A builder of beam-processing lines sells to steel fabricators. It needs a floor-standing plasma-cutting robot arm that cuts copes, bevels and bolt holes in structural beams. The beam lies still on a conveyor, end-on to the machine. Its top and both flanks must be cut in one set-up, because turning a beam costs more time than the cut. Rolled beams are never quite true, so the machine has to find the steel before it cuts.

The arm works most of two shifts among fume, steel dust and spatter. Power and control come from a separate cabinet, which isn't part of this job. If the controls fail at full speed, every large movement must still be stopped at its end, at the cost of small replaceable parts and not of the arm. Fitters must be able to change a motor near the tool without taking the wrist off.

This is a premium machine: accuracy and up-time come before price, but tooling must pay at a modest volume. The maker is a machine builder. It has no gear grinder and can't cut curved bevel teeth.

| Item | Target or limit |
|---|---|
| Volume | 200 a year |
| Load on the tool mount | 12 kg, centred 120 mm ahead of its face and 100 mm off its axis |
| Reach, arm's swing axis to wrist centre | 2272 mm |
| Half-turn swing, stretched and loaded | 2 s at most |
| Torch tip returns to a point | within ±1 mm |
| Plate on the floor | 700 x 600 mm at most |
| Mass without cabinet | 850 kg at most |
| Mean electrical power | 1 kW |
| Protection | IP54 |
| Tool mount | ISO 9409-1-63-4-M6, with a clear hole of at least 45 mm for slim leads |
| Torch | 50.8 mm sleeve; lead 46 mm thick in its conduit up to the arm, 58 mm in its heat sleeve along it |

The designer's answer:

**Three faces of one beam**

The torch must stand square to the top and to either flank, with the arm's elbow clear of the beam. The worst static load is the arm stretched level with 12 kg. The worst blow is a runaway in that pose. The load's centre lies 210 mm ahead of the wrist centre and 100 mm aside, so its lever is 233 mm and its moment 12 x 9.81 x 0.233 = 27 N m.

**Roll the shoulder round the work**

A six-axis arm on a fixed post has to reach over the beam to cut the far flank. A cross slide would help, but the floor plate may be only 700 mm wide. I put the arm on a roll axis instead. The shoulder stands 150 + 425 = 575 mm from that axis, so a quarter roll moves it 575 mm to either side. A slide would need 1150 mm of travel for the same shift.

The roll axis, E1, leans forward by 25 degrees, which brings the shoulder nearer the work. The arm's base stands 1000 mm above the floor, so that the turret can roll almost right under, with an estimated 137 mm to the floor and 22 mm to the pedestal.

Reach is 75 + 840 + √(215² + 1340²) = 2272 mm. The floor plate is 600 x 473 mm. The shoulder stands about 0.7 m ahead of it, so the machine can't stand free and is anchored through four 22 mm holes.

**What each axis has to hold**

The needs below rest on estimated link masses and are to be tested. Lasting torques allow for gear losses.

| Axis | Needs, N m | Gives, N m | Motor and total ratio |
|---|---|---|---|
| E1 roll | 2200 | 2400 | 2.5 kW, 238:1 |
| J1 swing, rolled aside | 1200 | 1300 | 2.5 kW, 136:1 |
| J2 shoulder | 1100 | 1300 | 2.5 kW, 141:1 |
| J3 elbow | 430 | 560 | 1.5 kW, 105:1 |
| J4 forearm | 35 | 75 | 0.5 kW, 63:1 |
| J5 wrist bend | 28 | 34 | 0.3 kW, 61:1 |
| J6 tool turn | 12 | 22 | 0.3 kW, 40:1 |

J1 has the least margin. With E1 at zero, the 25 degree lean puts up to sin 25 = 0.42 of the arm's weight moment on it. After a quarter roll it carries all of it.

E1 to J3 use bought cycloidal reducers, whose own main bearings carry the links. Crossed roller bearings carry J4, J5 and J6. J4's, 165 mm across, sees about 280 N m of static bending, to be confirmed against its maker's rating. Every motor has a brake.

**Gears without a grinder**

E1 and J1 need a hollow centre for cables, so their motors stand beside the axis and drive through a spur pair. J4 to J6 also have spur pairs, ahead of bought, lapped hypoid or bevel sets.

Our teeth stay as hobbed and then case-hardened. Each is thinned by 0.06 of the module to allow for warp. The play this leaves comes before a large reduction:

- J1: 0.24 mm at 84 mm radius, divided by 34, gives 0.24 mm at a torch tip 2.82 m out.
- J5: two pairs give (0.12/15) x (1 + 18/30) / 22 = 0.58 mrad, or 0.32 mm at the tip, 549 mm away. The drive shaft's sliding key adds an estimated 0.08 mm.

All the spur pairs and that key together come to about 1 mm in total, or ±0.5 mm. The tool's weight usually keeps one flank loaded.

**An open wrist, with the torch lead outside**

Wrist motors behind the elbow would lighten the forearm, but their shafts would fill its 57 mm cable way. I put both motors near the wrist. Their 2.4 kg costs J3 about 25 N m.

The head hangs on one J5 bearing on one side, not in a fork. That leaves its rear open and gives a straight 50 mm hole through the tool mount. The 58 mm torch lead can't pass through it, so it runs outside in ring clamps. The two clamps on the lower arm let it slide, so that J1, J2 and J3 share its slack.

The torch sits at 50 degrees to the flange axis. Beside it a laser profile sensor finds the beam, behind a glass swept by air from five 3 mm holes.

**Castings, plate and covers**

At 200 a year, sand casting and milling suit the hollow links. A weldment would need many seams and a bulky jig, and a die would hardly pay. The base is cast iron; frame and drum are ductile iron, because E1's stop loads them. From the lower arm outward the links are A356, ordered in T6, because their mass loads every axis behind them. Halfway along, the lower arm is about 146 x 127 mm with 16 mm walls. The blow on a J2 stop, 56 kN x 0.139 m = 7.8 kN m, over a section modulus near 230 cm³ gives about 34 MPa against a yield of some 165 MPa, so stiffness and casting set the wall.

Pedestal and bracket are laser-cut S235, welded, then faced where they bolt up. The three plastic covers are 3 mm flame-retardant ABS with at least 1 degree of draft, moulded in aluminium tools.

**When the controls fail**

Rubber takes up only a joule or two per cm³, so 1.5 kJ would need about a litre of it at each end. Steel that yields needs far less room, so the stops yield and are renewed.

- **J1:** one 32 mm S355 pin meets one anvil from both sides, which allows ±170 degrees. With a stress midway between yield and tensile strength, it bends at about 32³/6 x 430 MPa = 2350 N m. The runaway's 1580 J, and some 350 J from the arm's weight when rolled aside, bend it by 1930/2350 = 0.82 rad, or 47 degrees; at 55 it would slip off. Its socket may see some 280 MPa, so the turret is ductile iron. Its grade, not yet named, must yield above that, as EN-GJS-500-7 does at 320 MPa.
- **J2 and J3:** steel cups fold up. J2's take 56 kN x 29 mm = 1620 J, but the runaway's 1470 J and the arm's weight, 1100 N m x 29/139, bring 1700 J. J3's take 28 kN x 27 mm = 760 J against 630 + 430 x 27/100 = 746 J, too little in hand. Both need thicker walls.
- **E1:** without a stop, a runaway roll would wind up the cables. A pin like J1's stands in the frame and meets a lug cast on the drum, which allows ±170 degrees. With the arm stretched away from the roll axis, the inertia is an estimated 525 kg m², of which the rotor's spin makes 110. At 90 degrees/s that brings 525 x 1.57²/2 = 650 J, and the arm's weight adds some 160 J while the pin bends. It bends by 810/2350 = 0.34 rad, or 20 degrees. At 262 mm radius it holds 43 kN x 0.262 m = 11 kN m, against 8.3 kN m from the drive's peak and the arm's weight together. The stop guards the arm only where its way is clear. Stretched out like this, the arm meets the floor before 110 degrees. Folded as drawn, it meets the pedestal at 137 degrees one way and the floor plate at 165 the other. There only the controller holds it off. A wider lug must end the roll before these angles, and the buyer has to agree to the smaller range.

These forces are estimates to be tested. The sums take the drive as cut off before the blow; if the cabinet can't ensure that, the stops must grow.

**Cables that twist**

The 46 mm conduit and a 31 mm cable bundle lie side by side in E1's 92 mm tube: 77 mm in all. The bundle has 925 mm of free length to take the roll. Inside the arm, 770 mm of harness loops in a pan under the base and rises through J1's 46 mm tube. One heavy-duty socket joins the arm to its connection cables.

**Building and servicing**

The pedestal gets its roll drive and bracket. The arm is built and wired on a stand, where its base is open from below, and is then set on two dowels and four M16 screws. The lower arm and elbow are bolted on through the motor bores, so those motors follow.

With the forearm cover off, two screws on the forearm's opposite face free the J5 motor with its closed gear case. It draws back 12 mm and lifts out. The J6 motor then draws back 40 mm. The wrist stays on. Each motor takes its brake along, so the torch must be propped first, or it can swing down on the fitter.

**Check against the brief**

- Three faces in one set-up: the roll gives the access; clear paths are to be tested on real beams.
- Finding the beam: sensor fitted; to be tested.
- 12 kg load: to be tested. On estimated masses J2 to J6 hold it. E1 and J1 have less than a tenth in hand, so theirs isn't shown until links and torch lead are weighed.
- Reach: met, 2272 mm.
- Half-turn: inertia is 2 x 1580/3.67² = 235 kg m². At 210 degrees/s that gives about 1.3 s, even with the arm's weight against it. To be tested.
- Return within ±1 mm: to be tested. Spur and key play take up to ±0.5 mm, and the bought stages add theirs.
- Floor plate: met, 600 x 473 mm.
- Mass: about 735 kg by the pieces' volumes, before cables; to be weighed.
- Mean power of 1 kW: to be tested, with the heat of the fanless motors.
- IP54: gear rooms, base and wrist motor room are sealed; to be tested. The turret and elbow covers only guard sealed motors and plugs.
- Tool mount: missed in part. Bolt circle, pin and 80 mm rim follow the standard. A cone to lead the seal on would keep the rim 4 mm behind the face, so the rim runs right to the face and the seal is slid on over a fitting sleeve. The 50 mm hole replaces the centre bore, so our adapter centres on a plug. The hole is clear on the bare mount; the torch's adapter closes it. The standard's centre bore is 40 mm, which rules out a 45 mm hole: may the 50 mm bore stay?
- Torch and lead: met, with a 50.8 mm clamp and ring clamps for both hose sizes.
- Stops on every large movement: missed in part. E1 and J1 to J3 have them, to be tested, but J2's cups are too weak, and in some poses the arm meets the floor or the pedestal before E1's stop; J4 to J6 have none. Before release E1 needs the wider lug, J2 and J3 the thicker cups, and J4 to J6 stops of their own.
- Wrist motor change: met.
- Volume: the processes are chosen for 200 a year; cost not worked out, nor whether patterns and moulds pay.
- Two shifts and up-time: the life of reducers, bearings and twisting cables has yet to be calculated.

Three limits remain for the user. With the torch lead fitted, J3 should stay under about 100 of its 135 degrees, or the lead is pressed against the lower arm. The frame's eyebolts are for transport only, since a full J2 overrun could reach them. A full J3 overrun backward can bend the torch lead's plate and its rear clamp. Both J3 limits stay open: its backward stop must be moved in, or the lead and plate moved clear.

design.py (build123d, millimetres) builds the pieces and their assembly, and ends with product, the parts list, where each made piece names the folder of its shop programs. Its other words: bodies: what moves as one, the first standing still; joins: how the copies of a body hold; joints: a tree, each at 0 in the pose drawn; couples: gears, screws, belts and cables; cables: drawn only; order: each copy with the way it comes from, and how far; show: about six seconds of the product at work; stands: false if it is held, hung or bolted down; mounted: what a wall, door or bench holds; yearly: how many are made in a year; spec: the ratings, loads, sizes and flows of such a product; drives: what moves each axis; tools: tool points with their payload; harnesses: wires and cables with their ends, holds and runs, cut to length; tolerances: datums, sizes and fits that matter, by piece. Part 1 of 6:

FILE: design.py
"""Seven-axis plasma cutting robot: a 12 kg long-reach hollow-wrist arm on a leaning roll positioner."""
import math
from functools import cache
from typing import NamedTuple

from build123d import *


# ---------------------------------------------------------------- axes and pose
LEAN = 25  # positioner and base lean forward together
BASE_Y, BASE_Z = -790, 1000  # high enough for the turret to roll almost right under
ROLL_BACK, ROLL_DROP, ROLL_HEIGHT = 465, 150, 340
SHOULDER_X, SHOULDER_Z = 75, 425
LOWER_ARM, ELBOW_RISE, FOREARM, FLANGE_X = 840, 215, 1340, 90
POSE = {"E1": 0, "J1": 0, "J2": -65, "J3": -52.5, "J4": 0, "J5": 25, "J6": 0}
TRAVEL = {"E1": (-170, 170), "J1": (-170, 170), "J2": (-100, 160), "J3": (-80, 135), "J4": (-200, 200), "J5": (-180, 180), "J6": (-450, 450)}  # J3 against the lower arm; with J2's 260 that is 475 from the horizontal
TORCH_ANGLE, TORCH_D, TORCH_TIP, TORCH_TAIL = 50, 50.8, 283, 65  # 2 inch machine torch sleeve
FLANGE_ON_TORCH = (-172, 126)  # the flange's centre, along and above the torch from its clamp

X, Y, Z = Vector(1, 0, 0), Vector(0, 1, 0), Vector(0, 0, 1)
HERE, FLIP = Location(), Rot(180, 0, 0)


def on(x, y, z, out, across=None):
    """A seat at a point, with its z axis pointing out."""
    return Location(Plane((x, y, z), x_dir=across or (Y if abs(out.X) > 0.5 else X), z_dir=out))


def up(z):
    return Pos(0, 0, z)


def polar(r, angle, about=(0, 0)):
    return about[0] + r * math.cos(math.radians(angle)), about[1] + r * math.sin(math.radians(angle))


def circle_of(at, pcd, count, start=0):
    return [at * Pos(*polar(pcd / 2, start + 360 * k / count)) for k in range(count)]


def grid_of(at, xs, ys):
    return [at * Pos(x, y) for x in xs for y in ys]


def spots_of(at, points):
    return [at * Pos(x, y) for x, y in points]


def box(x0, x1, y0, y1, r=0):
    """Corners (x, y, radius) of a rectangle; r is one radius or four."""
    radii = r if isinstance(r, tuple) else (r,) * 4
    return [(x, y, k) for (x, y), k in zip(((x0, y0), (x1, y0), (x1, y1), (x0, y1)), radii)]


def sector(inner, outer, angles, r=0):
    """Corners of a lug between two radii and two angles."""
    return [(*polar(radius, angles[k]), r) for radius, k in ((inner, 0), (outer, 0), (outer, 1), (inner, 1))]


def disc(d):
    return box(-d / 2, d / 2, -d / 2, d / 2, d / 2)


def both_sides(half):
    """An outline from its right half, listed from the bottom up."""
    return half + [(-x, y, r) for x, y, r in reversed(half)]


# Each link's frame: x forward, y to the robot's left, z up.
BASE = Pos(0, BASE_Y, BASE_Z) * Rot(0, 0, -90) * Rot(0, LEAN, 0)
MOUNT = BASE * on(-ROLL_BACK, 0, -ROLL_DROP, X)  # z along the roll axis, y up
TURRET = BASE * Rot(0, 0, POSE["J1"])
ARM = TURRET * Pos(SHOULDER_X, 0, SHOULDER_Z) * Rot(0, POSE["J2"], 0)
ELBOW = ARM * up(LOWER_ARM) * Rot(0, -POSE["J3"], 0)
FORE = ELBOW * up(ELBOW_RISE) * Rot(POSE["J4"], 0, 0)
WRIST = FORE * Pos(FOREARM, 0, 0)
HEAD = WRIST * Rot(0, POSE["J5"], 0)
SPINDLE = HEAD * Rot(POSE["J6"], 0, 0)
TOOL = SPINDLE * Pos(FLANGE_X, 0, 0) * Rot(0, -TORCH_ANGLE, 0) * Pos(-FLANGE_ON_TORCH[0], 0, -FLANGE_ON_TORCH[1])

# ---------------------------------------------------------------- standard sizes and machined features
PITCH = {3: 0.5, 4: 0.7, 5: 0.8, 6: 1, 8: 1.25, 10: 1.5, 12: 1.75, 16: 2}
CLEARANCE = {3: 3.4, 4: 4.5, 5: 5.5, 6: 6.6, 8: 9, 10: 11, 12: 13.5, 16: 17.5}  # ISO 273
HEAD_D = {3: 5.5, 4: 7, 5: 8.5, 6: 10, 8: 13, 10: 16, 12: 18, 16: 24}  # ISO 4762
HEX_KEY = {3: 2.5, 4: 3, 5: 4, 6: 5, 8: 6, 10: 8, 12: 10, 16: 14}
WASHER = {3: (13, 2), 4: (16, 2), 8: (24, 3)}  # hardened shaft-end washers
KEY = {8: (2, 1), 11: (4, 1.8), 12: (4, 1.8), 19: (6, 2.8)}  # DIN 6885 by shaft: width, depth in the hub
BEARING = {"6822": (110, 140, 16), "6813": (65, 85, 10), "6802": (15, 24, 5), "6901": (12, 24, 6), "7301": (12, 37, 12), "7201": (12, 32, 10), "7001": (12, 28, 8), "RA7008": (70, 86, 8)}
DOWEL_L, DOWEL_PLAY, KEY_L, LONG_KEY_L = {4: 10, 12: 30}, 0.02, 8, 20
SHIM_T, NIP, PRELOAD = 0.5, 0.03, 0.01  # a shim's nominal size; how far an outer ring's stack stands proud of its seat; how much shorter an inner spacer is than the outer
INSET = SHIM_T - NIP  # from a retainer to its first bearing
END_ROOM = 0.4  # a centre gear and its two bearings float by so much between casting and carrier
CORD, GLAND_DEPTH, GLAND_WIDTH = 1.5, 1.15, 2.05  # O-ring round a pilot, squeezed 23 %
GASKET_T, GASKET_GAP = 2, 1.7  # flat rubber, squeezed 15 %
RIM_FOAM, RIM_GAP, END_FOAM, END_GAP = 3, 2, 4, 2.5  # closed-cell foam, squeezed by a third
LEAD_IN, SPOT_FACE, DRILL_POINT, REAM_SHORT, REAM_TO, SEAT_PRESS = 0.5, 1, 140, 0.8, 13, 0.01
SEAL_LEAD, SEAL_TRACK = (2.25, 4), 22  # DIN 3760: rise and length of the cone that leads a lip onto its journal; the hardened and ground length
FACED, TOOLING_SINK = 22, 22  # 25 mm plate, faced after welding; the countersinks that keep the fixture's screws under the cutter


class Cut(NamedTuple):
    """A machined feature that goes down from its seat: face, boss, bore, seat (a fitting bore), hole, tap or pocket."""
    kind: str
    at: Location
    d: float = 0
    depth: float = 0
    corners: tuple = ()

    @property
    def drilled(self):
        """Diameter and depth of a tap's core hole."""
        return round(self.d - PITCH[self.d], 2), self.depth + 2 * PITCH[self.d]


def local(frame, cuts):
    """Features as a piece that lies at that frame has them."""
    return [c._replace(at=frame.inverse() * c.at) for c in cuts]


def gland(at, pilot):
    """The step for an O-ring at the mouth of a pilot bore"""
    return Cut("bore", at, pilot + 2 * GLAND_WIDTH, GLAND_DEPTH)


def tooling_holes(places, depth):
    """Drilled first, to bolt a casting to the mill's fixture plate"""
    return [Cut("hole", at, 6.75, depth) for at in places]


class Screws(NamedTuple):
    """A set of cap screws: the seats of their heads, and the thickness that they clamp."""
    m: int
    length: int
    grip: float
    places: list

    def holes(self, sink=0, skip=0, thick=None):
        sunk = [Cut("bore", at * up(sink), HEAD_D[self.m] + (1 if self.m < 8 else 2), sink) for at in self.places if sink]
        return sunk + [Cut("hole", at * up(-skip), CLEARANCE[self.m], (thick or self.grip - skip) + 0.5) for at in self.places]

    def holes_from_behind(self, thick):
        return [Cut("hole", at * up(-thick) * FLIP, CLEARANCE[self.m], thick + 0.5) for at in self.places]

    def taps(self, through=0):
        depth = (through or self.length - self.grip) + 2 * PITCH[self.m]
        return [Cut("tap", at * up(-self.grip), self.m, depth) for at in self.places]


class Motor(NamedTuple):
    """A servo motor: flange on z = 0, shaft upward, sockets on its +y side."""
    side: float
    length: float
    flange: float
    pilot: float
    pcd: float
    m: int
    shaft: int
    shoulder: float
    seat: float
    end_screw: int
    sockets: tuple  # the heights of the power and the encoder socket
    mouths: tuple  # x, z of their mouths
    out: Vector  # the way that they face

    def screws(self, at, length, more=0):
        return Screws(self.m, length, self.flange + more, circle_of(at * FLIP * up(self.flange), self.pcd, 4, 45))


class Gear(NamedTuple):
    """A keyed spur gear: hub on z = 0, teeth at the far end."""
    module: float
    teeth: int
    face: float
    length: float
    hub: float
    bore: int
    recess: tuple = ()

    def centres(self, other):
        return self.module * (self.teeth + other.teeth) / 2


class Pair(NamedTuple):
    """Two angular-contact bearings back to back, preloaded by ground spacers between their inner and their outer rings."""
    bearing: str
    gap: float
    shoulder: float  # what bears on the inner rings
    rim: float  # the bore of what bears on the outer rings

    @property
    def length(self):
        return 2 * BEARING[self.bearing][2] + self.gap


class Hollow(NamedTuple):
    """The cable way through a reducer: its centre gear, that gear's bearings, and the tube with its seal."""
    gear: Gear
    bearing: str
    seal: tuple
    passage: float
    pilot: float

    @property
    def floors(self):
        """How far behind the flange the rear bearing, the seal and the tube end."""
        bearing = 31 + BEARING[self.bearing][2]
        return bearing + END_ROOM, bearing + 1 + self.seal[2], bearing + 4 + self.seal[2]

    @property
    def relief(self):
        """The bore of the shoulders behind the bearings, which touch only the outer rings."""
        return self.pilot + 7


class Reducer(NamedTuple):
    """A cycloidal reducer: the case's flange on z = 0, the carrier's output face on top."""
    pilot: float
    sunk: float
    flange_d: float
    flange: float
    nose: tuple
    carrier: float
    output: float
    hollow: Hollow = None


# ---------------------------------------------------------------- drives
LARGE_MOTOR = Motor(130, 215, 14, 110, 145, 8, 19, 10, 27, 8, (30, 30), ((-20, -185), (20, -185)), Z)
J3_MOTOR = Motor(100, 180, 10, 95, 115, 6, 19, 10, 27, 8, (29, 29), ((-15, -148), (15, -148)), Z)
J4_SLANT = 36
J4_MOTOR = Motor(100, 104, 8, 95, 115, 6, 11, 13, 12, 4, (19, 19), ((9, -50), (-3, -72)), Vector(-math.sin(math.radians(J4_SLANT)), 0, math.cos(math.radians(J4_SLANT))))  # its sockets are turned toward the elbow
WRIST_MOTOR = Motor(60, 100, 6, 50, 70, 4, 8, 20, 12, 3, (19, 12), ((10, -38), (-9, -24)), -Z)
MAIN_PINION = Gear(2, 21, 20, 38, 34, 19, (25, 11))
J4_PINION, J4_WHEEL = Gear(1, 22, 12, 12, 0, 11), Gear(1, 46, 10, 19.5, 20, 12)
WRIST_PINION, WRIST_WHEEL = Gear(1, 18, 12, 12, 0, 8), Gear(1, 30, 10, 17.5, 19, 12)
CASE_WHEEL = WRIST_WHEEL._replace(length=17, hub=18, bore=8)  # it has bearings of its own, and the J5 drive shaft plugs into it
# The hypoid or cycloidal stage behind each spur pair divides its play: J5's two pairs and sliding key leave 2.5 minutes of arc, 0.07 at the flange, and the tool's weight keeps one flank on.
BACKLASH = 0.06  # of the module; there is no gear grinder, so it allows for the warp of case hardening
E1_REDUCER = Reducer(310, 6, 376, 62, ((318, 94),), 260, 106, Hollow(Gear(2, 100, 18, 18, 115, 103), "6822", (100, 115, 7), 92, 116))
J1_REDUCER = Reducer(212, 6, 270, 50, ((220, 72),), 200, 84, Hollow(Gear(2, 84, 18, 18, 70, 58), "6813", (55, 72, 8), 46, 71))
J2_REDUCER = Reducer(185, 48, 222, 12, ((186, 20),), 160, 29)
J3_REDUCER = Reducer(128, 36, 159, 22, (), 110, 30)
RATIO = {"E1": 50, "J1": 34, "J2": 141, "J3": 105, "J4": 30, "J5": 22, "J6": 8, "bevel": 3}  # of the bought stages
PILOT, PILOT_PLAY = 6, 0.12  # how far a carrier enters its link, and the play of a reducer's pilots
J4_SEAL, PIPE_SEAL, WRIST_SEAL, J6_SEAL = (120, 135, 8), (65, 80, 8), (56, 70, 7), (80, 88, 4)  # slim seals that the seal maker moulds to order, listed as bought
J4_SLEEVE, J5_SLEEVE, SLEEVE_PRESS = (115, J4_SEAL[0], 13), (55, WRIST_SEAL[0], 9.4), 0.1  # hard faces under the seals' lips, each shut in between a shoulder and a bearing
PAIRS = {"Short": Pair("7301", 6, 18, 32), "Long": Pair("7201", 27, 17, 27), "Cross": Pair("7001", 20, 16, 25)}  # of the J4 pinion, the J5 and J6 pinions, the cross shaft
J6_HUB, J6_GEAR_BACK, J6_NUT_ROOM = 26, 4, 26  # the J6 ring gear's hub, and the back that stands round its nut and carries the teeth
PASSAGE, WRIST_PASSAGE = 57, 50
MOTOR_PAD = box(-66, 66, -66, 66, 14)

# ---------------------------------------------------------------- hard stops
# Stretched out at full speed with 12 kg, and with the rotors' spin, J1, J2 and J3 bring 1580, 1470 and 630 J, and E1 650 J. Each stop takes that up by yielding, and is then renewed; a drive's peak torque alone doesn't harm it.
PIN_D, PIN_R, PIN_SUNK, PIN_OUT = 32, 154, 48, 75  # J1's pin bends at 2350 N m, with 43 kN on the anvil: 38 degrees of bend, of the 55 at which it would slip off
ANVIL_T, ANVIL_NOSE, ANVIL_SUNK = 25, 20, 2
BUFFER_BORE, BUFFER_FLOOR, BUMPER_H, STOP_MARGIN = 18, 4, 3, 0.6  # the margin is in degrees past the range


class Stop(NamedTuple):
    """Two steel cups on a cast cradle; a lug of the lower arm runs into them, and they fold up along two thirds of their length."""
    d: float
    length: float
    r: float
    y: float
    lug: tuple  # the angles of the arm's two striking faces


STOPS = {"J2": Stop(23, 50, 139, -122.5, (104, 138)),  # 56 kN over 29 mm, 1620 J
         "J3": Stop(21, 42, 100, -73, (-163, -90))}  # 28 kN over 27 mm, 760 J

# ---------------------------------------------------------------- pedestal, positioner and bracket
PEDESTAL_HALF, PEDESTAL_PLATE, PEDESTAL_WALL = 250, 20, 10
PEDESTAL_FRONT, PEDESTAL_BACK, APRON_LEAN, APRON_LENGTH = 5, -245, 35, 290
UNDERCUT = 240  # below the apron the sides draw back from the rolling turret
POST_T, POST_W, POST_AT = 12, 70, MOUNT * up(-650)  # it holds the cables on the roll axis, so that they twist over 900 mm
FRAME_DEPTH, FRAME_WALL, FRAME_TOP, FRAME_RIM, FOOT_H, FOOT_WASHER = 95, 26, 245, 12, 40, (17, 30, 3)
FRAME_SHAPE = both_sides([(205, -ROLL_HEIGHT, 0), (205, -215, 150), (272, 45, 270), (160, FRAME_TOP, 12)])
GEAR_FLOOR = 57  # from a hollow reducer's flange to its motor's
DRUM_D, DRUM_FRONT, DRUM_WALL, DRUM_GAP = 440, 130, 12, 5
BRACKET_BACK, BRACKET_TOP, BRACKET_WALL, BRACKET_HALF, BRACKET_NOSE, BRACKET_CHIN = FACED, FACED, 12, 140, 165, -120
BRACKET_ROOT, SHELF_HALF = DRUM_FRONT + BRACKET_BACK - ROLL_BACK, 174
PAN_D, PAN_WALL, PAN_DEPTH, PAN_AT = 200, 4, 155, BASE * on(-50, 0, -BRACKET_TOP, -Z)  # it closes the base and takes the harness's loop
PAN_MOUTH = PAN_D - 2 * PAN_WALL - 2  # a grommet lines it, where the loop twists
PAN_FLANGE_D, PAN_FLANGE_T, HATCH_T, DRAIN_D = 236, 8, 4, 12
HATCH_AT = PAN_AT * up(PAN_DEPTH + PAN_FLANGE_T + GASKET_GAP)
DRAIN_AT = HATCH_AT * Pos(86, 0, HATCH_T)  # at the pan's lowest place
FOOT = MOUNT * on(0, -ROLL_HEIGHT, 0, Y)  # y runs to the rear
FOOT_BOLTS = grid_of(FOOT * up(FOOT_H), (-228, 228), (22, 205))
TOP_AT = FOOT * up(-FACED)
BROW, NAPE = ((TOP_AT * Pos(0, -z)).position for z in (PEDESTAL_FRONT, PEDESTAL_BACK))
REAR = on(0, NAPE.Y - 2, 0, Y, -X)  # the pedestal's back; y runs up
E1_BATTERY_AT = REAR * Pos(-75, 560)
E1_MOTOR_AT = MOUNT * Pos(MAIN_PINION.centres(E1_REDUCER.hollow.gear), 0, -GEAR_FLOOR) * Rot(0, 0, -90)
E1_PIN_R, E1_PIN_ANGLE = 262, -165  # E1's stop pin is the same as J1's, and stands in the frame beside the drum
E1_PIN_AT = MOUNT * Pos(*polar(E1_PIN_R, E1_PIN_ANGLE), FRAME_RIM)
E1_LUG = [(210, -46, 0), (238, -27, 12), (280, -27, 4), (280, 27, 4), (238, 27, 12), (210, 46, 0)]  # on the drum, opposite the pin; they meet half a degree past the range

# ---------------------------------------------------------------- base and turret
BASE_SIDE, BASE_BOLTS, BASE_FLANGE, BASE_TOP, BASE_DECK, BASE_REAR, BASE_WALL = 343, 145, 24, 150, 122, -205, 16
BASE_HALF, BASE_BACK, BASE_NOSE = 127, -197, (163, 140)  # flat sides and back; the round front's radius at the foot and under the collar
BASE_COLLAR, BASE_RIM = (149, 119), (121, 135, 175)  # radius and lower edge; the rim under the J1 ring: inside, outside, top
ANVIL_HALF = 77
TURRET_FOOT, TURRET_RIM, TURRET_TOP = 228, 318, 547
TURRET_FLOOR = TURRET_FOOT + GEAR_FLOOR + 2
PIN_AT, ANVIL_AT = TURRET * on(-PIN_R, 0, TURRET_FOOT, -Z), BASE * up(BASE_TOP - ANVIL_SUNK)
PANEL_Z, PANEL_T, SOCKET_H = 70, 4, 28  # the plug's hood is drawn off over the bracket's back plate
PANEL = BASE * on(BASE_REAR, 0, PANEL_Z, -X, -Y)
SOCKET_AT, BATTERY_AT = PANEL * Pos(-40, 15, PANEL_T), PANEL * Pos(65, 0, PANEL_T)
BOARD_W, BOARD_H, BOARD_T, BOARD_LIFT, BOARD_HOLES = 74, 56, 1.6, 55, (33.5, 23.5)  # behind the battery box
BOARD_AT = BATTERY_AT * up(-PANEL_T - BOARD_LIFT) * FLIP
J2_FACE, J2_WALL, J2_MOTOR_Y, J1_MOTOR_ANGLE = -110, -58, -40, 145
TURRET_ROWS = [(TURRET_FOOT, -138, 141, -135, 138, (135, 135, 135, 135)), (244, -143, 147, -135, 142, (138, 131, 133, 131)), (264, -162, 164, -130, 155, (154, 104, 122, 117)),
               (284, -176, 181, -121, 171, (171, 58, 108, 104)), (302, -180, 190, -113, 182, (174, 25, 104, 104)), (TURRET_RIM, -181, 192, -108, 185, (174, 12, 104, 105))]  # z, x0, x1, y0, y1, radii
SHOULDER_SHAPE = [(-25, 262, 10), (140, 262, 20), (193, 312, 50), (194, TURRET_TOP - 2, 116), (-45, TURRET_TOP - 2, 116), (-45, 380, 60)]
RIB_ROWS = [(250, 112, 142, 143, -36, 16), (278, 162, 182, 172, -44, 20), (312, 188, 203, 190, -50, 21), (350, 191, 206, 191, -52, 9),
            (400, 191, 206, 191, -54, -10), (440, 191, 202, 189, -54, -25), (478, 180, 182, 176, -56, -40)]  # z, x of its right foot, crest and left foot, y of crest and left foot
RIB_FOOT = -80
COVER_WALL, COVER_HEM, COVER_FRONT, COVER_REAR, DRAFT = 3, TURRET_RIM + 3, 197, -187, 1
SLOPE = math.tan(math.radians(DRAFT))
COVER_ROWS = [(-57, 34, 0, 552, 498), (-26, 5, 0, 587, 506), (25, 0, 0, 588, 506), (90, 0, 0, 584, 503), (148, 0, 0, 574, 499),
              (180, 4, 1, 565, 494), (201, 13, 6, 555, 487), (212, 25, 16, 542, 480), (217, 41, 31, 526, 470)]  # y, set in at the rear and at the front, top, shoulder
COVER_FRONT_AT, COVER_REAR_AT = (Pos(x, 0, COVER_HEM) * Rot(0, -DRAFT * way.X, 0) * on(0, 0, 0, way, Y * way.X) for x, way in ((COVER_FRONT, X), (COVER_REAR, -X)))
COVER_WASHER, COVER_SCREWS = (6.4, 12, 1.6), spots_of(TURRET * COVER_FRONT_AT, ((22, 84), (42, 36))) + [TURRET * COVER_REAR_AT * Pos(-104, 16)]
J1_AT = TURRET * on(0, 0, TURRET_FOOT, -Z)
J1_MOTOR_AT = J1_AT * Rot(0, 0, -J1_MOTOR_ANGLE) * Pos(MAIN_PINION.centres(J1_REDUCER.hollow.gear), 0, -GEAR_FLOOR) * Rot(0, 0, 90)
J2_AT = TURRET * on(SHOULDER_X, J2_FACE, SHOULDER_Z, -Y)
J2_MOTOR_AT = J2_AT * up(J2_FACE - J2_MOTOR_Y)
STAY_T, STAY_W, STAY_FOOT, STAY_H = 5, 62, 46, 50
COLLAR_AT, COLLAR_BORE = TURRET * up(TURRET_FLOOR + 11), J1_REDUCER.hollow.seal[0] + 5  # it stands above the turret's floor, and takes the plug that seals the harness
BASE_STAY_AT = BASE * on(-116, 23, 52, -Z, -Y)
STAY_AT = COLLAR_AT * Rot(0, 0, 10) * Pos(17, 0, 3)  # turned so that a driver passes the J1 motor to the clip's screw

# ---------------------------------------------------------------- lower arm
ARM_ROWS = [(0, -114, 114, -135, -185, -256, 48), (60, -119, 103, -136, -187, -260, 46), (130, -130, 66, -139, -194, -264, 42),
            (210, -144, 31, -140, -201, -266, 38), (300, -155, 3, -140, -205, -265, 35), (420, -163, -17, -133, -203, -260, 34),
            (540, -158, -24, -121, -195, -252, 36), (650, -137, -17, -108, -183, -239, 38), (730, -110, 6, -99, -173, -224, 39),
            (796, -78, 42, -95, -165, -207, 42)]  # z, rear, front, inner y, crease y, outer y, bevel
KNUCKLE_ROWS = [(772, -88, 25, -98, -166, -211, 40), (779, -95, 45, -91, -170, -224, 46), (810, -86, 71, -89, -166, -217, 47),
                (LOWER_ARM, -80, 80, -88, -162, -208, 47)]  # the elbow's hub stands proud of the shank, on a ledge
ARM_WALL, HUB_T = 16, 36
ARM_BOSSES = [on(-72, -252, z, -Y) for z in (652, 724)]
J3_FACE = -62
HUB_PCD, HUB_PIN, HUB_GLANDS = (84, 70), 65, {"J2": 104, "J3": 92}  # the carriers are bolted through from the motors' side, so both hubs are closed; an O-ring lies round each bolt circle
HUBS_AT = [ARM * on(0, J2_FACE - J2_REDUCER.output, 0, -Y), ARM * on(0, J3_FACE - J3_REDUCER.output, LOWER_ARM, -Y)]  # the carriers' faces

# ---------------------------------------------------------------- elbow
J3_MOTOR_Y, WEDGE_Y, SHROUD_Y, ELBOW_END, ELBOW_SOLE = -8, 34, 70, 178, -104
WEDGE_ROWS = [(J3_FACE + 2, 30, 5), (-56, 11, 1.5), (-47, 0, 0), (24, 0, 0), (31, 3, 2), (WEDGE_Y, 10, 6)]  # y, and how far the chin and the other edges are set in
NECK_ROWS = [(84, 88, 236, -58, 32, 10), (112, 84, 268, -61, 38, 22), (140, 82, 285, -68, 60, 20), (168, 82, 291, -80, 79, 12), (196, 82, 292, -87, 87, 8)]  # z, x0, x1, y0, y1, radius
SHROUD_SHAPE, SHROUD_ROOM = box(-85, 90, -86, 86, (56, 44, 56, 56)), box(-70, 82, -70, 70, 54)
FAIRING = [(16, box(-79, 168, -85, 80, (74, 84, 74, 74))), (42, box(-83, 112, -86, 84, (63, 58, 63, 63))), (SHROUD_Y, SHROUD_SHAPE)]  # from the chin out to the J3 motor's cover
SHROUD_SCREWS = [(0, -79.5), (0, 79.5), (-78.5, 0)]
BARREL_D, BARREL_REAR, BARREL_FRONT, BARREL_BORE, BARREL_PAD = 182, 80, 295, 138, 316
HUMP_ROWS = [(262, 24, 74), (292, 8, 55), (BARREL_PAD, -4, 44)]  # up to the lead plate's pad: z, how much longer than its riser, half width
J4_BEARING, J5_BEARING = (80, 165, 22), (35, 95, 15)  # crossed roller rings
J4_OFFSET, J4_PINION_X, J4_PAD, J4_HOUSING_H = 25, 240, 103, 32
J4_HALF, J4_HEEL, J4_TOE = 53, -87, 31
J4_HOUSING_SHAPE = box(-J4_HALF, J4_HALF, J4_HEEL, J4_TOE, 12)
SEAL_RING_H, REAR_COVER_H, RING_GEAR_H = 14, 10, 23
RETAINER_T, WINDOW_PLATE_T = 4, 3
J3_AT = ELBOW * on(0, J3_FACE, 0, -Y)
J3_MOTOR_AT = J3_AT * up(J3_FACE - J3_MOTOR_Y) * Rot(0, 0, -90)
J4_AT = ELBOW * on(BARREL_FRONT, 0, ELBOW_RISE, X)
J4_REAR = ELBOW * on(BARREL_REAR, 0, ELBOW_RISE, -X)
TAIL_STAY_AT = J4_REAR * Rot(0, 0, 90) * Pos(15, 0, REAR_COVER_H)
J4_RING_AT = J4_AT * up(-J4_BEARING[2]) * FLIP
J4_PAD_AT = ELBOW * Pos(J4_PINION_X, 0, ELBOW_RISE) * Rot(-J4_SLANT, 0, 0) * on(0, J4_PAD, -J4_OFFSET, Y, Z)  # y forward
J4_MOTOR_AT = J4_PAD_AT * Pos(0, -J4_PINION.centres(J4_WHEEL), J4_HOUSING_H) * FLIP
CHIN_SLANT = 50
CHIN = ELBOW * Pos(133, 0, -67) * Rot(0, -CHIN_SLANT, 0) * on(0, 0, 0, -Z)  # the window's floor, sunk into the round front; x runs up it, y to the right
WINDOW_SHAPE, WINDOW_MOUTH = box(4, 200, -22, 46, 12), box(30, 184, -15, 28, 10)
WINDOW_HOLES = {name: (CHIN * Pos(x, y, WINDOW_PLATE_T), d) for name, x, y, d in (("Window grommet", 148, -1, 24), ("Socket cap", 92, 10, 20), ("Air port cap", 72, -9, 10))}
TAB_X, TAB_ANGLE, TAB_ROOT, TAB_FLAG = 158, 38, (20, 44), (40, 84, 68)  # the plate's tab for the cable's clip: its flag begins and ends so far along it, and reaches so far to the right
WING_ANGLE, WING_L = 22, 38  # there a wing is bent down, and aims the cable over the arm's hub
TAB_AT = CHIN * Pos(TAB_X, 0, 2 * WINDOW_PLATE_T) * Rot(0, -TAB_ANGLE, 0) * up(-2 * WINDOW_PLATE_T)
WING_AT = TAB_AT * Pos(0, TAB_FLAG[2], 2 * WINDOW_PLATE_T) * Rot(WING_ANGLE, 0, 0) * up(-2 * WINDOW_PLATE_T)
J4_LEADS_AT, J4_LEADS_D = ELBOW * on(132, WEDGE_Y + 8, 78, Y), 32  # behind the J4 motor
SOLE_AT = ELBOW * on(104, 2, ELBOW_SOLE, -Z)
SIDE_PAD_AT = ELBOW * on(156, J3_FACE - 2, 41, -Y) * Rot(0, 0, CHIN_SLANT)
LEAD_PLATE_T, LEAD_PLATE_Y, LEAD_PLATE_Z, LEAD_PLATE_X, RISER_X, RISER_END = 8, -114, (160, 248), (5, 645), (112, 204), 60

# ---------------------------------------------------------------- forearm and wrist
TUBE_D, TUBE_WALL, TUBE_END, TUBE_SPIGOT, TUBE_SEAT = 120, 6, 826, (100, 4), (83, 6)
SECTION_FLANGE, TUBE_BOLTS, ACCESS_D = 22, [polar(39, a) for a in range(-120, 121, 40)], 12  # the tube's screws are driven from the front, through plugged holes
SECTION_D, SECTION_ROUND, SECTION_END, SECTION_HALF, SECTION_WALL = 123, 1042, 1195, 62, 5.5
BEAM_IN, BEAM_FLOOR, BEAM_RIM, BEAM_OUT, BEAM_START = -30, -38, -92, -120, 922
FOREARM_COVER_SCREWS = [(1026, -55), (1026, 55), (1160, -55), (1160, 55), (938, -53)]
PLATE_T, WRIST_FLANGE = 15, 12
WRIST_IN, WRIST_FLOOR, WRIST_OUT, WRIST_COVER_T = -56, -64, -116, 7
WRIST_SHAPE = [(-62, -52, 50), (60, -52, 13), (82, 0, 50), (60, 52, 13), (-62, 52, 50)]
WRIST_SCREW_Y, WRIST_SCREW_Z = (-84, -62, -48), 56.5
PLATE_SHAPE = box(BEAM_OUT, BEAM_IN, -SECTION_HALF, SECTION_HALF, (22, 5, 5, 22))
PINION_Y, PINION_OFFSET, GEAR_ROOM = -97, 18, 24
WRIST_CENTRES = WRIST_PINION.centres(WRIST_WHEEL)
J5_PINION_XY, J6_PINION_XY = (PINION_Y, -PINION_OFFSET), (PINION_Y, PINION_OFFSET)
SHAFT_XY, J6_MOTOR_XY = polar(WRIST_CENTRES, -45, J5_PINION_XY), polar(WRIST_CENTRES, -30, J6_PINION_XY)
J5_MOTOR_XY = polar(WRIST_CENTRES, 90, SHAFT_XY)
CASE_X, CASE_H, LID_T, CASE_PAD, CLIP_PAD = 1042, 37, 12, BEAM_FLOOR - 2, BEAM_FLOOR - 8
CASE_SHAPE, LID_SHAPE = box(-111, CASE_PAD - SHIM_T, -55, 20, (16, 5, 5, 5)), box(-111, CASE_PAD - 1, -55, 20, (16, 5, 5, 5))
HEAD_OD, HEAD_REAR, J6_FACE, HEAD_FRONT, J6_RING_H = 108, -26, 68, 71, 9
J6_SPIGOT = 3.7  # gear and flange stop short of each other inside the bearing, so their screws clamp its inner ring
PLATE_AT, CASE_AT = FORE * on(SECTION_END, 0, 0, X), FORE * on(CASE_X, 0, 0, X)
NECK_AT = PLATE_AT * up(PLATE_T)
GEAR_FLOOR_AT = NECK_AT * up(GEAR_ROOM)
J5_AT = WRIST * on(0, WRIST_FLOOR, 0, -Y)
J5_HEAD_AT = HEAD * on(0, WRIST_FLOOR, 0, -Y)
J5_SPIGOT, J5_GEAR_FLOOR, J5_JOURNAL = J5_BEARING[2] + 4, J5_BEARING[2] + 4.2, -WRIST_FLOOR - HEAD_OD / 2 - 0.5
CROSS_AT = J5_HEAD_AT * up(J5_GEAR_FLOOR)  # the J5 ring gear is the cross shaft's retainer
J6_AT, J6_RING_AT = (HEAD * on(x, 0, 0, X) for x in (J6_FACE, HEAD_FRONT))
J5_MOTOR_AT, J6_MOTOR_AT = CASE_AT * Pos(*J5_MOTOR_XY), PLATE_AT * Pos(*J6_MOTOR_XY)
SHAFT_AT = CASE_AT * Pos(*SHAFT_XY, CASE_H + LID_T)
CASE_WHEEL_SUNK, SHAFT_PLUG = 23, 11  # motor, gear case and wheel draw back off the shaft's keyed tail as one closed unit
QUILL_D, QUILL_BORE, QUILL_SPIGOT, QUILL_L = 21, 15, (19, 5, 7.5), SECTION_END - CASE_X - CASE_H - LID_T  # the tube that lines that unit up with the drive shaft
SHAFT_BODY = QUILL_L + PLATE_T - BEARING["6901"][2]
SHAFT_KEEPERS = spots_of(NECK_AT, [polar(16.5, a, SHAFT_XY) for a in (60, 195)])  # two washers lap the outer ring of the drive shaft's bearing
BULKHEAD_AT = FORE * on(TUBE_END + SECTION_FLANGE, 0, 0, X)

# ---------------------------------------------------------------- tool
ADAPTER_AT = SPINDLE * on(FLANGE_X, 0, 0, X)
ADAPTER_HALF, ADAPTER_T = 42, 20
MOUTH_WEB, MOUTH_GAP = 4, 3  # the foam frame that seals the box's mouth round the adapter, free and squeezed
BOX_HALF, BOX_WALL, BOX_LID, BOX_UNDER, BOX_FRONT, BOX_MOUTH = 38, 5, 3, 36, 50, 50
BOX_AT = TOOL * on(0, BOX_HALF, 0, -Y)
CLAMP_HALF, CLAMP_GAP, CLAMP_DISC = 37, 0.5, 4
CLAMP_SHAPE = both_sides([(17, -CLAMP_HALF, 3), (34, -22, 40), (34, 22, 40), (17, CLAMP_HALF, 3)])
SCANNER_AT = BOX_AT * Pos(-12, 92, BOX_WALL)
SENSOR_LEAD_AT = TOOL * on(-48, 26, BOX_UNDER, -Z)
SHIELD_AT = TOOL * on(BOX_FRONT, 0, 80, X)
GLASS, GLASS_T, GLASS_SUNK = box(-11.5, 29.5, -15.5, 37.5, 5), 2, 3.5
PURGE_AT = TOOL * on(-90, 22, BOX_UNDER, -Z, -X)  # air fills the box, sweeps the glass and leaves by the shield's slit
PURGE_HOLES = grid_of(SHIELD_AT, range(-5, 24, 7), (-17.8,))  # along the lower edge of the glass

# ---------------------------------------------------------------- clamps for the torch lead, clips for the harness (the run lies along y)
LEAD_D, CONDUIT_D, LEAD_LIFT, LEAD_GRIP, CLAMP_BORE, CLAMP_FOOT_T = 58, 46, 50, 1, 62, 12  # an insert's bore is smaller than its hose by the grip
LEAD_CLAMPS = [("roll", BASE * on(72, -BRACKET_HALF - CLAMP_FOOT_T, -116, -Y) * Rot(0, 0, -92)), ("arm", ARM * on(-5, -278, 122, -Y) * Rot(0, 0, 35)),
               ("arm", ARM * Pos(-124, -208, 654) * Rot(0, 0, -56) * on(0, 0, 0, -Y) * Rot(-15, 0, 0)), *(("elbow", ELBOW * on(x, LEAD_PLATE_Y - LEAD_PLATE_T, 206, -Y, -Z)) for x in (50, 577)),
               ("frame", POST_AT * on(0, 0, 0, -X))]
CLAMP_FEET = {number: LEAD_CLAMPS[number - 1][1] * up(-CLAMP_FOOT_T) for number in (1, 2)}
GUIDE_CLAMPS = (2, 3)  # those on the lower arm have no insert: the lead slides through them, so J1, J2 and J3 share its slack
CONDUIT_CLAMPS, RAISED_CLIPS = (1, 6), {"bracket": 20, "high": 30, "outer": 30}
CLIP_FOOT, STUD_COLLAR, LUG_T, STAR_WASHER = 3, 4, 0.8, (5.3, 10, 0.6)
WIRE_CLIP, WIRE_CLIP_AT = 4, BASE_STAY_AT * on(26, -6, -38, -X, Z)  # on the stay's boss, for the battery's wires
EARTHS = {"Base": BASE * on(-88, 60, BASE_DECK + 1, -Z), "Link": BASE * on(-60, 80, BASE_DECK + 1, -Z), "Arm": ARM * on(-102, -267, 330, -Y),
          "Frame": MOUNT * on(150, -200, 1 - FRAME_WALL, -Z), "Panel": PANEL * Pos(-5, -20) * FLIP}  # spots left bare of paint
CLIPS = {"rear": (48, "frame", REAR * Pos(60, 420)), "post": (48, "frame", POST_AT * on(POST_T, 0, 0, X)), "bracket": (31, "roll", MOUNT * Pos(40, 125, DRUM_FRONT + BRACKET_BACK + RAISED_CLIPS["bracket"])),
         "nape": (16, "frame", REAR * Pos(-150, 680)), "foot": (16, "frame", FOOT * Pos(145, 210, FOOT_H)),
         "base": (28, "roll", BASE_STAY_AT * on(0, 0, 34, -X, -Y)), "turret": (28, "turret", STAY_AT * on(0, 0, 34, -X, -Y)),
         "hip": (24, "turret", TURRET * Rot(0, 0, -20) * on(0, -142, 237, -Y, Z)),
         "low": (24, "arm", ARM * on(-78, -272, 240, -Y)), "high": (18, "arm", ARM * on(-44, -242 - RAISED_CLIPS["high"], 684, -Y, -X) * Rot(0, 0, -14)),
         "outer": (24, "arm", ARM * ARM_BOSSES[0] * Pos(-20, 0, RAISED_CLIPS["outer"])), "chin": (18, "elbow", WING_AT * on(TAB_FLAG[1] - 10, WING_L - 14, 0, -Z, -X)), "tail": (24, "elbow", TAIL_STAY_AT * on(0, 0, 34, -X)),
         "fore": (11, "forearm", FORE * on(CASE_X + 4, CLIP_PAD, 30, -Y, Z))}


def clip_screw_at(d):
    return Pos(d / 2 + 8, 0, CLIP_FOOT)


def stop_planes(axis):
    """The planes at which the arm's lug meets its two buffers, on the buffers' level: x runs outward, and the buffer lies on the side given."""
    at, face = {"J2": (J2_AT, J2_FACE), "J3": (J3_AT, J3_FACE)}[axis]
    return [(at * up(face - STOPS[axis].y) * Rot(0, 0, angle - end + side * STOP_MARGIN), side) for angle, end, side in zip(STOPS[axis].lug, TRAVEL[axis][::-1], (-1, 1))]


def cradle(axis, at, inner, outer):
    """Corners of the cast block between the feet of two buffers."""
    foot = STOPS[axis].length + BUMPER_H
    return [(*tuple((at.inverse() * plane * Pos(x, side * y)).position)[:2], r) for plane, side in stop_planes(axis) for x, y, r in ((inner, foot, 3), (outer, foot, 3), (outer - 3, foot + 18, 12))[::-side]]


BUFFERS = {axis: [at * on(stop.r, side * (stop.length + BUMPER_H), 0, -Y * side) for at, side in stop_planes(axis)] for axis, stop in STOPS.items()}

# ---------------------------------------------------------------- screw sets and dowels
SCREWS = {
    "Foot screw": Screws(16, 65, FOOT_H + FOOT_WASHER[2], [at * up(FOOT_WASHER[2]) for at in FOOT_BOLTS]),
    "E1 battery screw": Screws(4, 12, 3, grid_of(E1_BATTERY_AT * up(3), (0,), (-42, 42))),
    "E1 case screw": Screws(12, 70, 48, circle_of(MOUNT * up(48), 346, 16, 11.25)),
    "E1 tube screw": Screws(4, 12, 4, circle_of(MOUNT * up(E1_REDUCER.output + 4), E1_REDUCER.hollow.pilot + 12, 6)),
    "E1 motor screw": LARGE_MOTOR.screws(E1_MOTOR_AT, 25),
    "E1 pin screw": Screws(6, 20, 11, [E1_PIN_AT * up(-PIN_SUNK - 11) * FLIP]),
    "Drum screw": Screws(16, 45, DRUM_FRONT - E1_REDUCER.output, circle_of(MOUNT * up(DRUM_FRONT), 180, 9, 10)),
    "Bracket screw": Screws(16, 45, BRACKET_BACK, grid_of(MOUNT * up(DRUM_FRONT + BRACKET_BACK), (-162, 162), (-96, -32, 32, 96))),
    "Base screw": Screws(16, 45, BASE_FLANGE + 1, grid_of(BASE * up(BASE_FLANGE + 1), (-BASE_BOLTS, BASE_BOLTS), (-BASE_BOLTS, BASE_BOLTS))),
    "J1 case screw": Screws(10, 55, 38, circle_of(J1_AT * up(38), 240, 12, 20)),
    "J1 tube screw": Screws(4, 12, 4, circle_of(J1_AT * up(J1_REDUCER.output + 4), J1_REDUCER.hollow.pilot + 12, 3)),
    "J1 carrier screw": Screws(12, 40, 20, circle_of(J1_AT * up(J1_REDUCER.output + 20), 150, 10, 18)),
    "Anvil screw": Screws(10, 30, 14, spots_of(ANVIL_AT * up(14), [polar(124, a) for a in (-26, -11, 11, 26)])),
    "Stop pin screw": Screws(6, 20, TURRET_FLOOR - TURRET_FOOT - PIN_SUNK, [TURRET * Pos(-PIN_R, 0, TURRET_FLOOR)]),
    "Hatch screw": Screws(5, 16, HATCH_T + GASKET_GAP, circle_of(HATCH_AT * up(HATCH_T), PAN_D + 20, 8, 22.5)),
    "J1 motor screw": LARGE_MOTOR.screws(J1_MOTOR_AT, 25),
    "Panel screw": Screws(5, 16, PANEL_T + GASKET_GAP, grid_of(PANEL * up(PANEL_T), (-95, 0, 95), (-41, 41))),
    "Socket screw": Screws(4, 8, 4, grid_of(SOCKET_AT * up(4), (-65, 65), (-16, 16))),  # size 24B bulkhead housing
    "Battery box screw": Screws(3, 6, 3, spots_of(BATTERY_AT * up(3), ((-28.5, -28.5), (28.5, 28.5)))),
    "Board screw": Screws(3, 6, BOARD_T, grid_of(BOARD_AT * up(BOARD_T), (-BOARD_HOLES[0], BOARD_HOLES[0]), (-BOARD_HOLES[1], BOARD_HOLES[1]))),
    "J2 case screw": Screws(8, 25, J2_REDUCER.flange, circle_of(J2_AT * up(J2_REDUCER.flange), 206, 24, 7.5)),
    "J2 motor screw": LARGE_MOTOR.screws(J2_MOTOR_AT, 25),
    "J2 carrier screw": Screws(12, 80, 56, circle_of(HUBS_AT[0] * FLIP * up(56), HUB_PCD[0], 10, 18)),
    "J3 carrier screw": Screws(12, 70, 46, circle_of(HUBS_AT[1] * FLIP * up(46), HUB_PCD[1], 9)),
    "Turret cover screw": Screws(6, 16, COVER_WALL + COVER_WASHER[2], [at * up(COVER_WASHER[2]) for at in COVER_SCREWS]),
    "J3 case screw": Screws(6, 30, 15, circle_of(J3_AT * up(15), 144, 16, 11.25)),
    "J3 motor screw": J3_MOTOR.screws(J3_MOTOR_AT, 20),
    "Elbow cover screw": Screws(5, 12, COVER_WALL, [ELBOW * on(x, SHROUD_Y + COVER_WALL, z, Y) for x, z in SHROUD_SCREWS]),
    "Elbow blanking screw": Screws(6, 8, 0, grid_of(SOLE_AT, (0,), (-9, 9))),
    "J4 retainer screw": Screws(4, 12, RETAINER_T, grid_of(J4_PAD_AT * up(RETAINER_T), (-17, 17), (-17, 17))),
    "J4 housing screw": Screws(5, 35, 23, grid_of(J4_PAD_AT * up(23), (-35, 35), (21,))),
    "J4 motor screw": J4_MOTOR.screws(J4_MOTOR_AT, 50, J4_HOUSING_H),
    "J4 bearing screw": Screws(5, 40, J4_BEARING[2] + 8, circle_of(J4_AT * up(8), 148, 10, 18)),  # RU124: ten holes of 5.5 on 148 and ten on 97
    "J4 gear screw": Screws(5, 50, 15 + J4_BEARING[2], circle_of(J4_RING_AT * up(15), 97, 10)),
    "Rear cover screw": Screws(5, 12, 4, circle_of(J4_REAR * up(4), 160, 6)),
    "Window plate screw": Screws(5, 12, WINDOW_PLATE_T, spots_of(CHIN * up(WINDOW_PLATE_T), ((191, -8), (17, 10), (136, 37)))),
    "Lead plate screw": Screws(8, 20, LEAD_PLATE_T, grid_of(ELBOW * up(BARREL_PAD + LEAD_PLATE_T), (130, 186), (-30, 30))),
    "Plate blanking screw": Screws(6, 8, 0, [ELBOW * on(x, LEAD_PLATE_Y - LEAD_PLATE_T, 182, -Y) for x in (120, 164)]),
    "Tube screw": Screws(6, 30, SECTION_FLANGE - TUBE_SPIGOT[1], spots_of(BULKHEAD_AT, TUBE_BOLTS)),
    "Wrist screw": Screws(5, 40, PLATE_T + WRIST_FLANGE, grid_of(NECK_AT * up(WRIST_FLANGE), WRIST_SCREW_Y, (-WRIST_SCREW_Z, WRIST_SCREW_Z))),
    "Motor plate screw": Screws(4, 25, PLATE_T, [PLATE_AT * Pos(-50, z) * FLIP for z in (-44, 44)]),
    "Shaft bearing screw": Screws(3, 8, WASHER[3][1], [at * up(WASHER[3][1]) for at in SHAFT_KEEPERS]),
    "Wrist retainer screw": Screws(3, 12, RETAINER_T, spots_of(GEAR_FLOOR_AT * Pos(PINION_Y, 0, -RETAINER_T) * FLIP, ((0, -39), (-9, 0), (9, 0), (0, 39)))),
    "J5 motor screw": WRIST_MOTOR.screws(J5_MOTOR_AT, 50, CASE_H),
    "J6 motor screw": WRIST_MOTOR.screws(J6_MOTOR_AT, 12),
    "Gear case screw": Screws(5, 20, BEAM_IN - SPOT_FACE - CASE_PAD + SHIM_T, [FORE * on(CASE_X + 17, BEAM_IN - SPOT_FACE, z, Y) for z in (-30, 4)]),

    "Forearm cover screw": Screws(4, 12, COVER_WALL + RIM_GAP, [FORE * on(x, BEAM_RIM - RIM_GAP - COVER_WALL, z, -Y) for x, z in FOREARM_COVER_SCREWS]),
    "J5 bearing screw": Screws(4, 16, 9, circle_of(J5_AT * up(9), 83, 8, 22.5)),
    "J5 gear screw": Screws(4, 30, 20.5, circle_of(J5_HEAD_AT * up(20.5), 45, 8, 22.5)),
    "Wrist cover screw": Screws(4, 12, 3, spots_of(WRIST * on(0, WRIST_OUT - 3, 0, -Y), ((-53, 0), (52, 41), (52, -41)))),
    "J6 ring screw": Screws(3, 12, 5.5, circle_of(J6_RING_AT * up(5.5), 98, 10, 18)),
    "Flange screw": Screws(4, 25, 21 - J6_SPIGOT, circle_of(SPINDLE * on(J6_FACE + 13, 0, 0, X), 61, 8, 22.5)),
    "Adapter screw": Screws(6, 20, 11, circle_of(ADAPTER_AT * up(11), 63, 4, 45)),  # bolt circle, pin and 80 h8 rim of ISO 9409-1-63-4-M6; the centre is the wrist's passage, 50 H7
    "Box screw": Screws(6, 16, BOX_WALL, [SPINDLE * on(FLANGE_X + 11, BOX_HALF, z, Y) for z in (-11, 11)]),
    "Cheek screw": Screws(6, 16, BOX_LID, [SPINDLE * on(FLANGE_X + 11, -BOX_HALF - BOX_LID, z, -Y) for z in (-34, 34)]),
    "Lid screw": Screws(4, 12, BOX_LID, spots_of(BOX_AT * up(2 * BOX_HALF + BOX_LID), ((20, 145), (-59, 142), (36, 43), (-150, 43)))),
    "Scanner screw": Screws(4, 12, BOX_WALL, grid_of(SCANNER_AT * FLIP * up(BOX_WALL), (-35, 35), (0,))),
    "Shield screw": Screws(3, 8, 2, spots_of(SHIELD_AT * up(2), ((-28, -36), (-14, -25), (14, -25), (28, -36)))),
    "Saddle screw": Screws(5, 20, 12, grid_of(TOOL * up(BOX_UNDER + 12), (0,), (-26, 26))),
    "Torch clamp screw": Screws(5, 35, 24, grid_of(TOOL * on(0, 0, CLAMP_GAP - 24, -Z), (-12, 12), (-30.5, 30.5))),
}
SCREWS |= {f"{name} stay screw": Screws(5, 12, STAY_T, grid_of(at * up(STAY_T), (35,), (-14, 14))) for name, at in (("Base", BASE_STAY_AT), ("Turret", STAY_AT), ("Tail", TAIL_STAY_AT))}
SCREWS |= {f"Lead clamp screw {k + 1}": Screws(8, 30 if body == "elbow" else 20, 10, [at * up(10)]) for k, (body, at) in enumerate(LEAD_CLAMPS)}
SCREWS |= {f"Clip screw {name}": Screws(5, 8 if name in ("base", "turret", "chin", "tail") else 12, CLIP_FOOT, [at * clip_screw_at(d)]) for name, (d, _, at) in CLIPS.items()}
SCREWS |= {f"Clip screw {name}": SCREWS[f"Clip screw {name}"]._replace(length=high + 15, grip=CLIP_FOOT + high) for name, high in RAISED_CLIPS.items()}
SCREWS |= {f"Clamp foot screw {number}": Screws(8, 25, CLAMP_FOOT_T, grid_of(at * up(CLAMP_FOOT_T), (0,), (-40, 40))) for number, at in CLAMP_FEET.items()}
SCREWS |= {f"{axis} buffer screw": Screws(6, 16, BUFFER_FLOOR, [at * up(BUFFER_FLOOR) for at in places]) for axis, places in BUFFERS.items()}
PLUGS = {"E1": (spots_of(MOUNT * up(-GEAR_FLOOR) * FLIP, ((-40, 80), (-40, -80))), 27), "J1": (spots_of(J1_AT * up(-GEAR_FLOOR) * FLIP, ((45, 55), (-68, -42))), 27),
         "J2": (spots_of(J2_MOTOR_AT * FLIP, ((80, 0), (0, 80))), 22), "J3": (grid_of(J3_MOTOR_AT * FLIP, (-57, 57), (0,)), 18),
         "J4": (grid_of(ELBOW * up(ELBOW_RISE + BARREL_D / 2 - 1), (98, 230), (0,)), 23)}  # grease inlets and outlets: seats, length
SCREWS |= {f"{axis} grease plug": Screws(6, 8, 0, places) for axis, (places, _) in PLUGS.items()}
PORTS = {  # a grease inlet and an outlet for each small gear room, closed flush: body, seats, length
    "J4 spur": ("elbow", [J4_PAD_AT * on(J4_HALF, -30, 14, X), J4_PAD_AT * on(0, J4_HEEL, 14, -Y)], 40),
    "J5 spur": ("forearm", [CASE_AT * on(CASE_SHAPE[0][0], z, 24, -X) for z in (-26, -8)], 16),
    "wrist spur": ("forearm", [NECK_AT * on(-73, (SECTION_HALF - 1) * way.Y, WRIST_FLANGE / 2, way) for way in (Y, -Y)], 17),
    "wrist": ("forearm", [WRIST * on(-30, -92, 51 * way.Z, way) for way in (Z, -Z)], 17),
    "head": ("head", [HEAD * Pos(way * (HEAD_OD / 2 - 0.2)) * on(10, 0, 0, way) for way in (Y, Z)], 15)}
DOWELS = {  # diameter, and seats in the joint's face
    "foot": (12, grid_of(FOOT, (-222, 222), (113,))), "drum": (12, spots_of(MOUNT * up(DRUM_FRONT), ((-162, -64), (162, 64)))),
    "base": (12, spots_of(BASE, ((-85, -157), (85, 157)))), "J2": (12, [HUBS_AT[0] * Pos(HUB_PIN, 0)]),
    "J4": (4, grid_of(J4_PAD_AT, (-35, 35), (-20,))), "tube": (4, [FORE * on(TUBE_END + TUBE_SPIGOT[1], -39, 0, X)]),
    "section": (4, grid_of(PLATE_AT, (-73,), (-56, 56))), "plate": (4, grid_of(NECK_AT, (-41,), (-36, 38))), "case": (4, grid_of(CASE_AT * up(CASE_H), (-46,), (-47, -8))),
    "box": (4, [SPINDLE * on(FLANGE_X + 11, BOX_HALF - BOX_WALL, z, Y) for z in (-36, 36)]),
    "saddle": (4, spots_of(TOOL * up(BOX_UNDER), ((-26, -16), (26, 16)))), "scanner": (4, spots_of(SCANNER_AT, ((-35, -18), (35, 18))))}
EYES = {"frame": [MOUNT * on(x, FRAME_TOP, -28, Y) * Rot(0, 0, -20) for x in (-128, 128)], "turret": [TURRET * Pos(118, -77, TURRET_TOP) * Rot(0, 0, -25)]}


def holes(name, **how):
    return SCREWS[name].holes(**how)


def taps(*names, through=0):
    return [cut for name in names for cut in SCREWS[name].taps(through)]


def grease_port(axis):
    places, length = PLUGS[axis]
    return [cut for at in places for cut in (Cut("bore", at * up(3), 12, 3), Cut("hole", at, 5, length))] + taps(f"{axis} grease plug")


def flush_ports(*rooms):
    return [cut for _, places, length in map(PORTS.get, rooms) for at in places for cut in (Cut("hole", at * up(3), 5, length + 3), Cut("tap", at * up(3), 6, 11))]


def dowel_holes(name, side=HERE, slip=False, depth=0):
    d, places = DOWELS[name]
    return [Cut("seat", at * side, d + DOWEL_PLAY * slip, depth or DOWEL_L[d] / 2 + 1) for at in places]


def earth_point(name):
    return [Cut("bore", EARTHS[name] * up(3), 18, 3), Cut("tap", EARTHS[name], 5, 9)]


# ---------------------------------------------------------------- sketch and feature helpers
def fillets_of(corners):
    """For each corner of an outline: where its arc begins, its middle, where it ends, its radius, and whether it turns left."""
    arcs = []
    for k, (x, y, r) in enumerate(corners):
        here = Vector(x, y)
        back, ahead = ((Vector(*corners[j % len(corners)][:2]) - here).normalized() for j in (k - 1, k + 1))
        half = math.radians(back.get_angle(ahead)) / 2
        middle = here + (back + ahead).normalized() * (r / math.sin(half) - r) if r else here
        arcs.append((here + back * r / math.tan(half), middle, here + ahead * r / math.tan(half), r, ahead.cross(back).Z > 0))
    return arcs


def outline(corners, at=HERE):
    """A sketch of straight lines and corner radii."""
    arcs, edges = fillets_of(corners), []
    for (start, middle, end, r, _), following in zip(arcs, arcs[1:] + arcs[:1]):
        if r:
            edges.append(Edge.make_three_point_arc(start, middle, end))
        if (following[0] - end).length > 1e-6:
            edges.append(Edge.make_line(end, following[0]))
    return at * Face(Wire(edges))


def pad(corners, at, height, mode=Mode.ADD):
    return extrude(outline(corners, at), height, dir=Plane(at).z_dir, mode=mode)


def soft_pad(corners, at, height, radius, ends=(0, -1)):
    """A pad whose end faces have rounded edges."""
    solid = Solid.extrude(outline(corners, at), Plane(at).z_dir * height)
    faces = solid.faces().sort_by(Axis(at))
    return solid.fillet(radius, [edge for end in ends for edge in faces[end].edges()])


def blend(casting, radius):
    """Fillets the inside corners that the last feature left."""
    fillet(casting.edges(Select.NEW).filter_by(lambda edge: edge.is_interior), radius)


def rod(at, d, height):
    return Solid.make_cylinder(d / 2, height, Plane(at))


def cone(at, d0, d1, height):
    return Solid.make_cone(d0 / 2, d1 / 2, height, Plane(at))


def across_y(y):
    """A sketch plane with x forward and y up, facing the robot's right."""
    return on(0, y, 0, -Y)


def across_x(x):
    return on(x, 0, 0, X)


def spun(points, at=HERE):
    return at * Solid.revolve(Face(Wire.make_polygon([(r, 0, z) for r, z in points])), 360, Axis.Z)


def removed_by(cut):
    """The metal that a feature takes away."""
    if cut.kind == "pocket":
        return Solid.extrude(outline(cut.corners, cut.at), -Plane(cut.at).z_dir * cut.depth)
    if cut.kind == "tap":
        core, deep = cut.drilled
        tip = core / 2 / math.tan(math.radians(DRILL_POINT / 2))
        return spun([(0, 0), (cut.d / 2, 0), (cut.d / 2, -cut.depth), (core / 2, -cut.depth), (core / 2, -deep), (0, -deep - tip)], cut.at)
    if cut.kind == "seat" and cut.d <= REAM_TO:
        r, floor = cut.d / 2, -cut.depth
        return spun([(0, 0), (r, 0), (r, floor), (r - 0.1, floor), (r - 0.1, floor - REAM_SHORT), (0, floor - REAM_SHORT)], cut.at)
    return rod(cut.at * up(-cut.depth), cut.d, cut.depth)


def mouth_of(cut, cuts):
    """Where a bore begins: on its face, or on the floor of a larger bore about the same axis."""
    floors = [other.depth - there.Z for other in cuts if other.kind in ("bore", "seat") and other.d > cut.d and Plane(other.at).z_dir.dot(Plane(cut.at).z_dir) > 0.99
              for there in [(cut.at.inverse() * other.at).position] if math.hypot(there.X, there.Y) < 0.01]
    return cut.at * up(-max([0] + [floor for floor in floors if floor < cut.depth]))


def machine(cuts):
    for kinds in (("pocket",), ("bore", "seat"), ("hole", "tap")):
        if tools := [removed_by(c) for c in cuts if c.kind in kinds]:
            add(tools, mode=Mode.SUBTRACT)
    if lead_ins := [cone(mouth_of(c, cuts) * FLIP, c.d + 2 * LEAD_IN, c.d - 2 * LEAD_IN, 2 * LEAD_IN) for c in cuts if c.kind == "seat" and c.d > REAM_TO]:
        add(lead_ins, mode=Mode.SUBTRACT)


def contour(steps, side, lead=0):
    """Points (r, z) along steps (start z, (d, end z), ...), outside (1) or inside (-1), with a lead-in on each proud edge."""
    z, points = steps[0], []
    for k, (d, end) in enumerate(steps[1:], 1):
        for at, way, other in ((z, 1, k - 1), (end, -1, k + 1)):
            drop = side * (d - steps[other][0]) / 2 if 0 < other < len(steps) else d
            c = 0 if drop < 0.6 else LEAD_IN if d > 20 else 0.3
            points += [(d / 2 - side * c, at), (d / 2, at + way * c)][::way] if c else [(d / 2, at)]
        z = end
    if lead:
        d, end = (steps[1][0], steps[0]) if lead < 0 else steps[-1]
        nose = [(d / 2 - SEAL_LEAD[0], end), (d / 2, end - lead * SEAL_LEAD[1])]
        points = nose + points[2:] if lead < 0 else points[:-2] + nose[::-1]
    return points


class Round(NamedTuple):
    """A turned shape: its steps outside and inside, and the end (-1 or 1) that a seal slides over."""
    outer: tuple
    inner: tuple = ()
    lead: int = 0


def turned(shape):
    inside = contour(shape.inner, -1) if shape.inner else [(0, shape.outer[0]), (0, shape.outer[-1][1])]
    return revolve(Face(Wire.make_polygon([(r, 0, z) for r, z in contour(shape.outer, 1, shape.lead) + inside[::-1]])), Axis.Z)
